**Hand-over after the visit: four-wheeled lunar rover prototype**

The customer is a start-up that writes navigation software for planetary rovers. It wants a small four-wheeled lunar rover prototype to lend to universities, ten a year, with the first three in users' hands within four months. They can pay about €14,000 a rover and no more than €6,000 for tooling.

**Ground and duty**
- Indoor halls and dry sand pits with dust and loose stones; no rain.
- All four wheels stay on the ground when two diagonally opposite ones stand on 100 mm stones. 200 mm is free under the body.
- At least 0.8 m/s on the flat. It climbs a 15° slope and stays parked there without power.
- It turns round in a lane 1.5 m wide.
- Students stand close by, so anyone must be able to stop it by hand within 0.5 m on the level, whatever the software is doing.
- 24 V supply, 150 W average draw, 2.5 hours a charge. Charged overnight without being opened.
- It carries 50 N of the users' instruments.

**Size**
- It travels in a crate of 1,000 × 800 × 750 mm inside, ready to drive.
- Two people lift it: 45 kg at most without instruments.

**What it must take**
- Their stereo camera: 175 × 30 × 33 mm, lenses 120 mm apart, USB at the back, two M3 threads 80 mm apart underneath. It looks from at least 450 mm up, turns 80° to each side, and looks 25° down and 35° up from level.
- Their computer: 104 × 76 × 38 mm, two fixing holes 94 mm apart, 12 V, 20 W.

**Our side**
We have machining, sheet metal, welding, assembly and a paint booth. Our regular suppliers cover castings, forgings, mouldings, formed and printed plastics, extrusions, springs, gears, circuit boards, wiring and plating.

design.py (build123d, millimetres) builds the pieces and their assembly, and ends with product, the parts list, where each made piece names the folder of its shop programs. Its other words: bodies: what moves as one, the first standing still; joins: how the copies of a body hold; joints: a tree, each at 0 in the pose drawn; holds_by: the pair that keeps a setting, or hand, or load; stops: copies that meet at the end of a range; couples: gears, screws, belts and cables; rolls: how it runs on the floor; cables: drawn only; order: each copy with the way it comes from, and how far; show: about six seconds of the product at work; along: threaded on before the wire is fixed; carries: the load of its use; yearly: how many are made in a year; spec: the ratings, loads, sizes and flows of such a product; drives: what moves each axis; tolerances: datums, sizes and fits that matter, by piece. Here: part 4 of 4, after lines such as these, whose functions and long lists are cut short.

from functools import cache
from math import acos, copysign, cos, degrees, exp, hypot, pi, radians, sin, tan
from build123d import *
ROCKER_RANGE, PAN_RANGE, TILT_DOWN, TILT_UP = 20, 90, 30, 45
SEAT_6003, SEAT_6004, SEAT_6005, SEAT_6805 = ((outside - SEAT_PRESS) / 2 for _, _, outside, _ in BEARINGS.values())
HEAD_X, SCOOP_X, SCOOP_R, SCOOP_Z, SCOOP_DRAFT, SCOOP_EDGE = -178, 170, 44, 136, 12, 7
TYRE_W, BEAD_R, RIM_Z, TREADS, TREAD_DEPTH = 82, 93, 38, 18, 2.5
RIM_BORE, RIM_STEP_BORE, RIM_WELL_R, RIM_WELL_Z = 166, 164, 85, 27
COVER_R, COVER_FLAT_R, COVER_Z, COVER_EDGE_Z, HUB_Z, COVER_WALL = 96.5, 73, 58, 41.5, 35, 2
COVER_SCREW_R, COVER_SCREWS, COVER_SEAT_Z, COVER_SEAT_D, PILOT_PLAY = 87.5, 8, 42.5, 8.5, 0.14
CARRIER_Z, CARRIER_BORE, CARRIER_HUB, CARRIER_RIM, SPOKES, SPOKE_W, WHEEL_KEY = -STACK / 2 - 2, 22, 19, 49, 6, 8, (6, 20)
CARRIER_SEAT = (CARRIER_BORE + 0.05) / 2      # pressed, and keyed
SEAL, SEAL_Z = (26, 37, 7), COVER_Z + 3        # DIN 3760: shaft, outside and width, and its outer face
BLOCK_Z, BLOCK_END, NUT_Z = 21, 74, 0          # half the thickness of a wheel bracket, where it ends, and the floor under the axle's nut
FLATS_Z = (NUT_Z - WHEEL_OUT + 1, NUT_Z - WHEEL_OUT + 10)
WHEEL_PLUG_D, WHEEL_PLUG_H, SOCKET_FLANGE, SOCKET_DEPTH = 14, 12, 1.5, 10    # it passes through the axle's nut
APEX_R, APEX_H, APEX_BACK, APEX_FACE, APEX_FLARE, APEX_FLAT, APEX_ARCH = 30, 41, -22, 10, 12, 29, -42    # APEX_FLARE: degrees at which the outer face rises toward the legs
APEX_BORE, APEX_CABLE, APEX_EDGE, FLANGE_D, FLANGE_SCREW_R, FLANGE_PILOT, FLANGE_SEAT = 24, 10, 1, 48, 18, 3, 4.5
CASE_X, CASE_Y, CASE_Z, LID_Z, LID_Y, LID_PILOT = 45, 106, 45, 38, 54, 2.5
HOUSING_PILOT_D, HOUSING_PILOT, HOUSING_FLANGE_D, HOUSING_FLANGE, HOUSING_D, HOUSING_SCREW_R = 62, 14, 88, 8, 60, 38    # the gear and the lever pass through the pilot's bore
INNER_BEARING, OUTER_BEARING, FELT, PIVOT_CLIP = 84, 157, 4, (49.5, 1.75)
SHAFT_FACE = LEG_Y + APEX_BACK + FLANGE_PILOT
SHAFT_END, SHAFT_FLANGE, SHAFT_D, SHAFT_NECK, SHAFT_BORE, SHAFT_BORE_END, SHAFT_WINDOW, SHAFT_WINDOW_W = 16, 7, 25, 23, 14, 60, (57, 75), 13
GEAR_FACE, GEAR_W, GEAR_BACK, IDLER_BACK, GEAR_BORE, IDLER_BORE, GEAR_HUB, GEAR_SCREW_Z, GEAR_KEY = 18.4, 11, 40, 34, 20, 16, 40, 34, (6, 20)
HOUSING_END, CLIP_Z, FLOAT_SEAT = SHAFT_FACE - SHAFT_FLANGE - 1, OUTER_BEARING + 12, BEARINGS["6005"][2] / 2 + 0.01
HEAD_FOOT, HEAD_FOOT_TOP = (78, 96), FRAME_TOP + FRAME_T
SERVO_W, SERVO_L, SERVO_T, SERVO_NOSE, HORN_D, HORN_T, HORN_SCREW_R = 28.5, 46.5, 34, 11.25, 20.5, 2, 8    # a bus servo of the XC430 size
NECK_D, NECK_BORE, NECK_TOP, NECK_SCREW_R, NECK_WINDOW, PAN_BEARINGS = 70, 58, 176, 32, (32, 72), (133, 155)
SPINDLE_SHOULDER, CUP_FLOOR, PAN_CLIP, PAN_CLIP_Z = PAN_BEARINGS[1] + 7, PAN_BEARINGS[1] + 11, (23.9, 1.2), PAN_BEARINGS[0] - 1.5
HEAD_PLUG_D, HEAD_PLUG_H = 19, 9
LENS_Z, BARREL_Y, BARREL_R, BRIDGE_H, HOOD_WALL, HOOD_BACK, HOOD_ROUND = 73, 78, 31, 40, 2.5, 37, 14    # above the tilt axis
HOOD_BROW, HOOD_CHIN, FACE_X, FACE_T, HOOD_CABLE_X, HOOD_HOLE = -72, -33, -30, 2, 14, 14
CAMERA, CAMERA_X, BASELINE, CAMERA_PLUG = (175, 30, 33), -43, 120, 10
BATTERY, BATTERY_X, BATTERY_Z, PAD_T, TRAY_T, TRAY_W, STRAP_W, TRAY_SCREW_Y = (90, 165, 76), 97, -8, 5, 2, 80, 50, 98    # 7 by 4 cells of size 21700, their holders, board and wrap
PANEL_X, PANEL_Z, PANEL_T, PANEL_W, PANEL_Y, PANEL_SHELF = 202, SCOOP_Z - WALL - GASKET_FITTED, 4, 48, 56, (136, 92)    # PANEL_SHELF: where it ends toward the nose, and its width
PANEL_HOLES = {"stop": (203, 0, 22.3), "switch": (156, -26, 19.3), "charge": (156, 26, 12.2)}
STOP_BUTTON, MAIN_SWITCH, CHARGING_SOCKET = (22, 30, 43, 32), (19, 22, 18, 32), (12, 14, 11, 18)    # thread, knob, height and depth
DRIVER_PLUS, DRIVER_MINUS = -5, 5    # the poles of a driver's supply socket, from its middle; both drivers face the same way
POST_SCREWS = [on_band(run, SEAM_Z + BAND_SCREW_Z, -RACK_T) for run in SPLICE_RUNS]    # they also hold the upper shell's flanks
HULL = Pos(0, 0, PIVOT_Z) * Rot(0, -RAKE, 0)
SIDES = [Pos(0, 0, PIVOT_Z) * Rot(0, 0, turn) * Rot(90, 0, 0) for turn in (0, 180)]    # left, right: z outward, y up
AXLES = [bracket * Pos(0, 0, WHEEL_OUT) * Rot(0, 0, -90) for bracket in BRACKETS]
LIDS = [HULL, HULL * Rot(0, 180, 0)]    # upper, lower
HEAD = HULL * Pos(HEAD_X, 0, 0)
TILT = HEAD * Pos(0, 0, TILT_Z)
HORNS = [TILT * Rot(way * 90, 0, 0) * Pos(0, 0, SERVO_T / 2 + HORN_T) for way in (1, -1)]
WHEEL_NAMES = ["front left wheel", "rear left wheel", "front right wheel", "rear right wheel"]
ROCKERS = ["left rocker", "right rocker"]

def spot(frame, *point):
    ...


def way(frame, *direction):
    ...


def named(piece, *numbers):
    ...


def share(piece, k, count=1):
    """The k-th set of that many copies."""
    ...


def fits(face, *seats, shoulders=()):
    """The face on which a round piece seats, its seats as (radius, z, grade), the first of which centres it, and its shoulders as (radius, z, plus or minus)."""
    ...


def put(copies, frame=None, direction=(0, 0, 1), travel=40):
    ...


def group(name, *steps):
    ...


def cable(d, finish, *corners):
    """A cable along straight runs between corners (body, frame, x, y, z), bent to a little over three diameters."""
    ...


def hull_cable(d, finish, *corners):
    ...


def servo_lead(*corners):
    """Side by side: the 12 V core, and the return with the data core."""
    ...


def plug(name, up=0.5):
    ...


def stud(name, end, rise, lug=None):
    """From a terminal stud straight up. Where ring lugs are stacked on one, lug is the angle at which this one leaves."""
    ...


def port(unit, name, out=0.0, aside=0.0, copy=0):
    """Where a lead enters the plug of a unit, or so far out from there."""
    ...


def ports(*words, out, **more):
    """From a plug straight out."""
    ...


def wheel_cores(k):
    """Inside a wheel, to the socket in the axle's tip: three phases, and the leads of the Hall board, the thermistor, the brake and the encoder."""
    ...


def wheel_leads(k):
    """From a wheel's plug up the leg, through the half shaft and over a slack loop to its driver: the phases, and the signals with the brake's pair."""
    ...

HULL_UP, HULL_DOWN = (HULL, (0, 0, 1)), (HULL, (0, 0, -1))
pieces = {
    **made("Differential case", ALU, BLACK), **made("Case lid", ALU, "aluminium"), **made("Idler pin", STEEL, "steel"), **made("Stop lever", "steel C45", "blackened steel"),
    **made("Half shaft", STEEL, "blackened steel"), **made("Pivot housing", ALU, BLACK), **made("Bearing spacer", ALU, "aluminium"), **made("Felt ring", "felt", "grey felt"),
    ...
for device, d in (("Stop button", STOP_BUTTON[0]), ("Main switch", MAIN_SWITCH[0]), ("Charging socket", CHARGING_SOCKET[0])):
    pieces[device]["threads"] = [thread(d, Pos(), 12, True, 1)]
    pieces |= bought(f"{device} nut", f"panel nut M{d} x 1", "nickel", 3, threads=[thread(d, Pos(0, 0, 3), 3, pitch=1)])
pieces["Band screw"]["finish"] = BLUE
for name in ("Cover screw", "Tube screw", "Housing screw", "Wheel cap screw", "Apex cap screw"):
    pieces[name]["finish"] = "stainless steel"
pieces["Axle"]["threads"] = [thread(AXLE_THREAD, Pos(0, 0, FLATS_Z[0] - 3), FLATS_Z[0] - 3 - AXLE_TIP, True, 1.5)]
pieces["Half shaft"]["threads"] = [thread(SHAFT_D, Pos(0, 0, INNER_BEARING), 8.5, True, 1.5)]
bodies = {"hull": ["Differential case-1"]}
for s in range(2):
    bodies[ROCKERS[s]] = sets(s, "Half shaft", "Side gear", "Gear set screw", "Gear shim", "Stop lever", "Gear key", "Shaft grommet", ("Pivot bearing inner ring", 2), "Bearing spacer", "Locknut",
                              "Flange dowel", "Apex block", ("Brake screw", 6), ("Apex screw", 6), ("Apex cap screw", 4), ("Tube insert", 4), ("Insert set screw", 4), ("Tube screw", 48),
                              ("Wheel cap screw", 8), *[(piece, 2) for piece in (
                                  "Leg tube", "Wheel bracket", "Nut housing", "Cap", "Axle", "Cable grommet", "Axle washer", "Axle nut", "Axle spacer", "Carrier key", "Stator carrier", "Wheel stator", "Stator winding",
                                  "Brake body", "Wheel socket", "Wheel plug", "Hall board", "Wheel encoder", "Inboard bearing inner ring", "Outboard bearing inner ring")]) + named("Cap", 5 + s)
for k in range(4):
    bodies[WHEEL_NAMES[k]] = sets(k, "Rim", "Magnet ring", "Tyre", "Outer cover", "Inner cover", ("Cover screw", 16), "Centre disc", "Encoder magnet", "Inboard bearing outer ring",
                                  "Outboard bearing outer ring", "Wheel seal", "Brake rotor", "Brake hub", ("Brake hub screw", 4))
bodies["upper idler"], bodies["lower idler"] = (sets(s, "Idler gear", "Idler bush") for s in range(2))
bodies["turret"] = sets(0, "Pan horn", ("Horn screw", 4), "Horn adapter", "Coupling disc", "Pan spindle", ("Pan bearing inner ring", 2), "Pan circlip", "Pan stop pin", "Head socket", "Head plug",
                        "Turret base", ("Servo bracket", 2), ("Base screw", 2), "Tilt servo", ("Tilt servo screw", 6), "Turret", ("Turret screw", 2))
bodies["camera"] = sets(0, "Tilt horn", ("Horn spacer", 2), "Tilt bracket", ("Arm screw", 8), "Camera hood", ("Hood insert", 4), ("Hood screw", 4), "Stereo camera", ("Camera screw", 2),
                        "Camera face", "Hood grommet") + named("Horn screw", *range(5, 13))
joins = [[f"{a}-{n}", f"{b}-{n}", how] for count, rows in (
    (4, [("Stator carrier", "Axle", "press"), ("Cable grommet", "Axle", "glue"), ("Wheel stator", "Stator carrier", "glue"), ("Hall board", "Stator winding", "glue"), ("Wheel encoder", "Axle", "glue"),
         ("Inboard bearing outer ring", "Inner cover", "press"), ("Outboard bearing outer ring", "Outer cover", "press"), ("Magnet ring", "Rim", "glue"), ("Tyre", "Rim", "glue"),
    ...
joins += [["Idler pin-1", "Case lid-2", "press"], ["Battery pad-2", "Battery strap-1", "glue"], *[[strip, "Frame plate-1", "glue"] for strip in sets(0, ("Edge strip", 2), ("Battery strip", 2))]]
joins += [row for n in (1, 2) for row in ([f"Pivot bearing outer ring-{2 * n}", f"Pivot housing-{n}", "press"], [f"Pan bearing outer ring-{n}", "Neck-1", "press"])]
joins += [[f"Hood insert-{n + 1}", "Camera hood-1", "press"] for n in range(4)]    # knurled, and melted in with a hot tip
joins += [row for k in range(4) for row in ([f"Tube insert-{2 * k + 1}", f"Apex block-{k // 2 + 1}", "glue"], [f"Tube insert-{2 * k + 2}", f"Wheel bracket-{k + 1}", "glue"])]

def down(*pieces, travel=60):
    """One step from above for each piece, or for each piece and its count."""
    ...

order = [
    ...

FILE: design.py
    group("tilt drive", put(["Tilt servo-1", "Tilt horn-1"]), *[step for s in range(2) for step in (put(f"Horn spacer-{s + 1}", HORNS[s], travel=15), put(share("Horn screw", s + 1, 4), HORNS[s], travel=15))],
          put("Servo bracket-1", HULL, (-1, 0, 0), 15), put(share("Tilt servo screw", 0, 4), HULL, (-1, 0, 0), 15), put("Servo bracket-2", HULL, (1, 0, 0), 15),
          put(named("Tilt servo screw", 5, 6), HULL, (1, 0, 0), 15)),
    put("@tilt drive", *HULL_UP), *down(("Base screw", 2), "Turret", travel=70), put(share("Turret screw", 0, 2), HULL, (1, 0, 0), 25),
    group("hood", put("Camera hood-1"), put(share("Hood insert", 0, 4), *HULL_DOWN, 20), put("Stereo camera-1", HULL, (-1, 0, 0), 70), put(share("Camera screw", 0, 2), *HULL_DOWN, 25),
          put("Hood grommet-1", *HULL_DOWN, 10), put("Camera face-1", HULL, (-1, 0, 0), 50), put("Tilt bracket-1", *HULL_DOWN, 20), put(share("Hood screw", 0, 4), *HULL_DOWN, 80)),
    put("@hood", *HULL_UP, 50), *[put(share("Arm screw", s, 4), HORNS[s], travel=35) for s in range(2)],
    group("rack", put("Instrument plate-1"), put(share("Rack post", 0, 4), *HULL_DOWN, 20), *down(("Rack screw", 4), travel=20)), put("@rack", *HULL_UP, 120),
    *[put(f"Post screw-{n + 1}", HULL * at, travel=25) for n, at in enumerate(POST_SCREWS)],
]

# Rails
#   24 V, 40 A: battery > fuse > main switch > bus bar. 6 mm2 cores.
#   24 V branches, 4 mm2 cores: bus bar > contactor > both motor drivers, each set to draw 18 A at most; bus bar > both converters.
#   The shunt regulator lies on the drivers' side of the contactor. It burns what braking returns to a full battery or an open contactor: 173 W at 29.4 V.
#   12 V, 10 A: converter 1 > computer (20 W), which feeds the stereo camera over USB.
#   12 V, 10 A: converter 2 > controller board, which makes 5 V for the inertial sensor.
#   12 V, 7.1 A at most, 1 mm2 cores: controller board > stop button > the contactor's coil (0.25 A), both servos (1.4 A stall each), and the drivers' brake supply (1 A a brake).
#   So the stop button cuts all six drives and lets the four brakes close, whatever the controller does; the main switch, a fuse or a flat battery closes them too.
# Each wheel motor takes 11.4 A rated and 22 A peak through 3 x 1.5 mm2, from a channel of the driver on that side, which cuts back on the winding's thermistor.
# A second lead carries its Hall board, encoder, thermistor and brake. The drivers hang on the controller's CAN bus.
# The charging socket goes through a 5 A fuse to the charge port of the battery's protection board. The charger ends at 28.7 V, under the shunt regulator's threshold.
RED, DARK, GREY = "#c0281e rubber", "black rubber", "grey rubber"
SOCKET_X, SOCKET_Z = BATTERY_X + BATTERY[0] / 2 - 9, BATTERY_Z + BATTERY[2] + 8
(STOP_X, _, _), (SWITCH_X, SWITCH_Y, _), (CHARGE_X, CHARGE_Y, _) = PANEL_HOLES.values()
HEAD_LEADS_Z = CUP_FLOOR + SOCKET_FLANGE + HEAD_PLUG_H / 2
cables = [
    *[lead for k in range(4) for lead in wheel_cores(k) + wheel_leads(k)],
    # battery, fuse, main switch, bus bar and contactor
    hull_cable(5, RED, *stud("Fuse holder", -1, 31), (SOCKET_X, -56, 104), (SOCKET_X, -56, SOCKET_Z)),
    hull_cable(5, DARK, *stud("Bus bar", -1, 24, 115), (SOCKET_X + 2, -48, 95), (SOCKET_X + 2, -48, SOCKET_Z)),
    hull_cable(5, RED, *stud("Fuse holder", 1, 28), (170, -78, 112), (168, SWITCH_Y - 22, 106), (SWITCH_X + 3, SWITCH_Y - 8, 106)),
    hull_cable(5, RED, *stud("Bus bar", 1, 24, 50), (SWITCH_X, SWITCH_Y, 78), (SWITCH_X, SWITCH_Y, PANEL_Z - MAIN_SWITCH[3])),
    hull_cable(5, RED, *stud("Bus bar", 1, 44, -70), *stud("Contactor", 1, 22)[::-1]),
    # the drivers and the shunt regulator
    hull_cable(4, RED, *stud("Contactor", -1, 18, -120), *ports("Motor driver", "supply", out=18, aside=DRIVER_PLUS)[::-1]),
    hull_cable(4, RED, *stud("Contactor", -1, 16, 120), (62, -94, 100), (62, 95, 106), *ports("Motor driver", "supply", out=18, aside=DRIVER_PLUS, copy=1)[::-1]),
    hull_cable(4, DARK, *stud("Bus bar", -1, 18, -100), (60, -104, 89), (30, -100, 106), *ports("Motor driver", "supply", out=18, aside=DRIVER_MINUS)[::-1]),
    hull_cable(4, DARK, *stud("Bus bar", -1, 14, 190), (68, -92, 84), (68, 105, 101), *ports("Motor driver", "supply", out=16, aside=DRIVER_MINUS, copy=1)[::-1]),
    hull_cable(3, RED, *stud("Contactor", -1, 12, 0), (146, -92, 95), (146, -88, 59), *ports("Shunt regulator", "supply", out=14, aside=-4)[::-1]),
    hull_cable(3, DARK, *stud("Bus bar", -1, 15, -30), (172, -76, 72), (150, -46, 59), *ports("Shunt regulator", "supply", out=10, aside=4)[::-1]),
    # the converters
    *[hull_cable(4, finish, *stud("Bus bar", end, 19, lug), (x, -56, 70), (x, 74, 70), (x, 102, 79 + out), *ports("Converter", "in", out=out, aside=3 * end - 4, copy=1)[::-1])
      for finish, end, lug, x, out in ((DARK, -1, 40, 148, 18), (RED, 1, 170, 154, 25))],
    *[hull_cable(4, finish, *ports("Converter", "in", out=24, aside=aside, copy=1), *ports("Converter", "in", out=24, aside=aside)[::-1]) for finish, aside in ((DARK, 3), (RED, 7))],
    hull_cable(3.5, DARK, *ports("Converter", "out", out=31), *ports("Computer", "supply", out=24)[::-1]),
    hull_cable(4, DARK, *ports("Converter", "out", out=17, copy=1), (78, 90, 94), (78, -10, 94), (60, -60, 130), plug("supply", 28), plug("supply")),
    # from the controller board
    hull_cable(4, GREY, plug("stop"), plug("stop", 18), (100, -6, 112), (STOP_X - 30, 0, 106), (STOP_X - 10, 0, 106)),
    hull_cable(3, GREY, plug("coil"), plug("coil", 12), (52, -40, 112), (53, -110, 104), (40, -117, 71), *ports("Contactor", "coil", out=2)[::-1][1:]),
    hull_cable(3, GREY, plug("brakes"), plug("brakes", 24), *ports("Motor driver", "brakes", out=38, aside=-3)[::-1]),
    hull_cable(3, GREY, plug("CAN"), plug("CAN", 14), *ports("Motor driver", "CAN", out=28, aside=-3)[::-1]),
    *[hull_cable(3, GREY, *ports("Motor driver", name, out=34, aside=3), *ports("Motor driver", name, out=34, copy=1)[::-1]) for name in ("brakes", "CAN")],
    hull_cable(3, GREY, plug("inertial"), plug("inertial", 12), (-78, -6, 114), (-79, 0, 86.5), (-4, 0, 86.5), port("Inertial sensor", "board")),
    hull_cable(3, GREY, plug("computer"), plug("computer", 14.4), *ports("Computer", "board", out=12)[::-1]),
    *servo_lead(*[("hull", HULL, *corner) for corner in (plug("servos"), plug("servos", 10), (-112, -14, 112), (-122, -7, 68), (HEAD_X + SERVO_L - SERVO_NOSE, -7, 68))]),
    # charging
    hull_cable(3, RED, (CHARGE_X, CHARGE_Y + 2, PANEL_Z - CHARGING_SOCKET[3]), (CHARGE_X, CHARGE_Y + 2, 94), (172, 62, 94), *stud("Charge fuse holder", 1, 25)[::-1]),
    hull_cable(3, RED, *stud("Charge fuse holder", -1, 18), (SOCKET_X, 40, 88), (SOCKET_X, -24, 88), (SOCKET_X, -24, SOCKET_Z)),
    hull_cable(3, DARK, (CHARGE_X, CHARGE_Y - 2, PANEL_Z - CHARGING_SOCKET[3]), (CHARGE_X, CHARGE_Y - 2, 96), (SOCKET_X, -32, 96), (SOCKET_X, -32, SOCKET_Z)),
    # the head: over a slack loop in the hull to the connector in the spindle, and on from its plug
    *servo_lead(*[("hull", HEAD, *corner) for corner in ((SERVO_L - SERVO_NOSE, 7, 72), (78, 2, 72), (78, -4, 100), (45, -3, 113))],
                ("turret", HEAD, 0, -2.5, 113), ("turret", HEAD, 0, -2.5, CUP_FLOOR - SOCKET_DEPTH)),
    *servo_lead(*[("turret", HEAD, 0, y, z) for y, z in ((-HEAD_PLUG_D / 2, HEAD_LEADS_Z), (-18, HEAD_LEADS_Z), (-27, 197), (-SERVO_T / 2, 197))]),
    cable(4, DARK, *[("hull", HULL, *corner) for corner in (*ports("Computer", "camera", out=32), (-102, 14, 112), (-102, 14, 64), (-130, 14, 64), (-130, 3, 113))],
          ("turret", HEAD, 0, 2.5, 113), ("turret", HEAD, 0, 2.5, CUP_FLOOR - SOCKET_DEPTH)),
    cable(4, DARK, *[("turret", HEAD, *corner) for corner in ((0, HEAD_PLUG_D / 2 - 1, HEAD_LEADS_Z), (0, 20.7, HEAD_LEADS_Z), (17, 22, 197), (17, 22, 224), (17, -4, 224), (28, -3, 248))],
          *[("camera", TILT, *corner) for corner in ((HOOD_CABLE_X, 0, 44), (HOOD_CABLE_X, 0, LENS_Z), (CAMERA_X + CAMERA[2] + CAMERA_PLUG, 0, LENS_Z))]),
]

product = {
    "name": "Four-wheeled lunar rover prototype",
    "yearly": 10,
    "pieces": pieces,
    "bodies": bodies,
    "joins": joins,
    "joints": [
        # The rockers are passive: the ground under the wheels holds them
        *[{"name": ROCKERS[s], "type": "hinge", "on": "hull", "moves": ROCKERS[s], "at": spot(SIDES[s], 0, 0, OUTER_BEARING), "axis": [0, 1, 0], "range": [-ROCKER_RANGE, ROCKER_RANGE], "holds_by": "load"}
          for s in range(2)],
        *[{"name": name, "type": "hinge", "on": "hull", "moves": name, "at": spot(lid, 0, 0, IDLER_BACK), "axis": way(HULL)} for name, lid in zip(("upper idler", "lower idler"), LIDS)],
        *[{"name": WHEEL_NAMES[k], "type": "hinge", "on": ROCKERS[k // 2], "moves": WHEEL_NAMES[k], "at": spot(AXLES[k]), "axis": [0, -1, 0]} for k in range(4)],
        {"name": "pan", "type": "hinge", "on": "hull", "moves": "turret", "at": spot(HEAD, 0, 0, PAN_BEARINGS[1]), "axis": way(HULL), "range": [-PAN_RANGE, PAN_RANGE]},
        {"name": "tilt", "type": "hinge", "on": "turret", "moves": "camera", "at": spot(TILT), "axis": [0, 1, 0], "range": [-TILT_DOWN, TILT_UP]},
    ],
    "couples": [
        {"follows": "upper idler", "drive": "left rocker", "ratio": 1, "between": ["Idler gear-1", "Side gear-1"]},
        {"follows": "lower idler", "drive": "left rocker", "ratio": -1, "between": ["Idler gear-2", "Side gear-1"]},
        {"follows": "right rocker", "drive": "upper idler", "ratio": -1, "between": ["Side gear-2", "Idler gear-1"]},
    ],
    "stops": [{"joint": ROCKERS[s], "at": end * ROCKER_RANGE, "between": [f"Stop lever-{s + 1}", f"Stop screw-{4 * s + n}"]} for s in range(2) for end, n in ((-1, 1), (1, 2))],
    "drives": [
        *[{"joint": WHEEL_NAMES[k], "by": [f"Wheel stator-{k + 1}", f"Magnet ring-{k + 1}"], "rated": 13, "peak": 25, "speed": 440, "brake": True} for k in range(4)],
        {"joint": "pan", "by": ["Pan servo-1", "Pan horn-1"], "rated": 0.6, "peak": 1.9, "speed": 60},
        {"joint": "tilt", "by": ["Tilt servo-1", "Tilt horn-1"], "rated": 0.6, "peak": 1.9, "speed": 60},
    ],

    "rolls": {"along": [-1, 0, 0], "wheels": [[WHEEL_NAMES[k], f"Tyre-{k + 1}"] for k in range(4)]},
    "cables": cables,
    "order": order,
    "show": [
        {"move": {"roll": 300, "tilt": -28}, "seconds": 1.2},
        {"move": {"roll": 450, "left rocker": 8}, "seconds": 0.8},
        {"move": {"roll": 600, "left rocker": -8}, "seconds": 0.8},
        {"move": {"roll": 700, "left rocker": 0, "pan": 80, "tilt": 0}, "seconds": 1},
        {"move": {"pan": -80, "tilt": 40}, "seconds": 1.5},
        {"move": {"roll": 0, "pan": 0, "tilt": 0}, "seconds": 1.5},
    ],
    "tolerances": {
        "Rim": fits([BEAD_R - 2, 0, RIM_Z], (RIM_BORE / 2, 20, "H8"), (RIM_STEP_BORE / 2, -20, "H8")),
        "Outer cover": fits([BEAD_R, 0, RIM_Z], ((RIM_BORE - PILOT_PLAY) / 2, RIM_Z - 1, "h8"), (SEAT_6003, HUB_Z + 5, "JS7")),
        "Inner cover": fits([BEAD_R, 0, RIM_Z], ((RIM_STEP_BORE - PILOT_PLAY) / 2, RIM_Z - 1, "h8"), (SEAT_6004, HUB_Z + 5, "JS7"), (SEAL[1] / 2, SEAL_Z - 3, "H8")),
        "Pivot housing": fits([HOUSING_SCREW_R, 0, CASE_Y], (HOUSING_PILOT_D / 2 - 0.02, CASE_Y - 6, "h7"), (FLOAT_SEAT, INNER_BEARING + 6, "JS7"), (SEAT_6005, OUTER_BEARING + 6, "JS7"),
                              shoulders=[(22.5, OUTER_BEARING, 0.1)]),
        "Axle": fits([12, 0, CARRIER_Z], (CARRIER_SEAT, 0, "js7"), (10, -HUB_Z - 6, "h6"), (8.49, HUB_Z + 5, "js6"), (9.98, FLATS_Z[1] + 6, "js7")),
        "Stator carrier": fits([53, 0, CARRIER_Z], (CARRIER_BORE / 2, 0, "JS7")), "Wheel bracket": fits([-18, 0, BLOCK_Z], (10, BLOCK_Z - 6, "H7")),
        "Half shaft": fits([10, 0, SHAFT_FACE], (FLANGE_D / 2 - 0.05, SHAFT_FACE - 3, "h7"), (SHAFT_D / 2 - 0.005, INNER_BEARING + 6, "js6"), (GEAR_BORE / 2 - 0.01, GEAR_SCREW_Z, "js6"),
                           shoulders=[(14, CLIP_Z, 0.1)]),
        "Differential case": {"general": "ISO 2768-mK", "datums": [[0, CASE_Y, HOUSING_SCREW_R + 5], [HOUSING_PILOT_D / 2, CASE_Y - 6, 0]],
                              "features": [*[{"at": [HOUSING_PILOT_D / 2, end * (CASE_Y - 6), 0], "size": "H7", "position": 0.1, "ra": 1.6} for end in (1, -1)],
                                           *[{"at": [CASE_X - 6, 0, up * LID_Z], "place": 0.05} for up in (1, -1)]]},
        "Neck": fits([0, NECK_SCREW_R, HEAD_FOOT_TOP], *[(SEAT_6805, z + 3.5, "JS7") for z in PAN_BEARINGS], shoulders=[(17.7, PAN_BEARINGS[0] + 7, 0.05), (17.7, PAN_BEARINGS[1], 0.05)]),
        "Pan spindle": fits([13.2, 0, SPINDLE_SHOULDER], (12.49, PAN_BEARINGS[1] + 3.5, "js6"), shoulders=[(12.2, PAN_CLIP_Z, 0.05)]),
        "Apex block": fits([0, -FLANGE_SCREW_R, APEX_BACK + FLANGE_PILOT], (FLANGE_D / 2, APEX_BACK + 2, "H7")),
    },
    "carries": [{"on": ["Instrument plate-1"], "newtons": 50}],
    "spec": {
        "size": [860, 690, 620], "grams": 32000,
        "volts": 24, "watts": 150, "run_hours": 2.5,
        "loads": [{"joint": "left rocker", "newton_metres": 60}],
    },
}
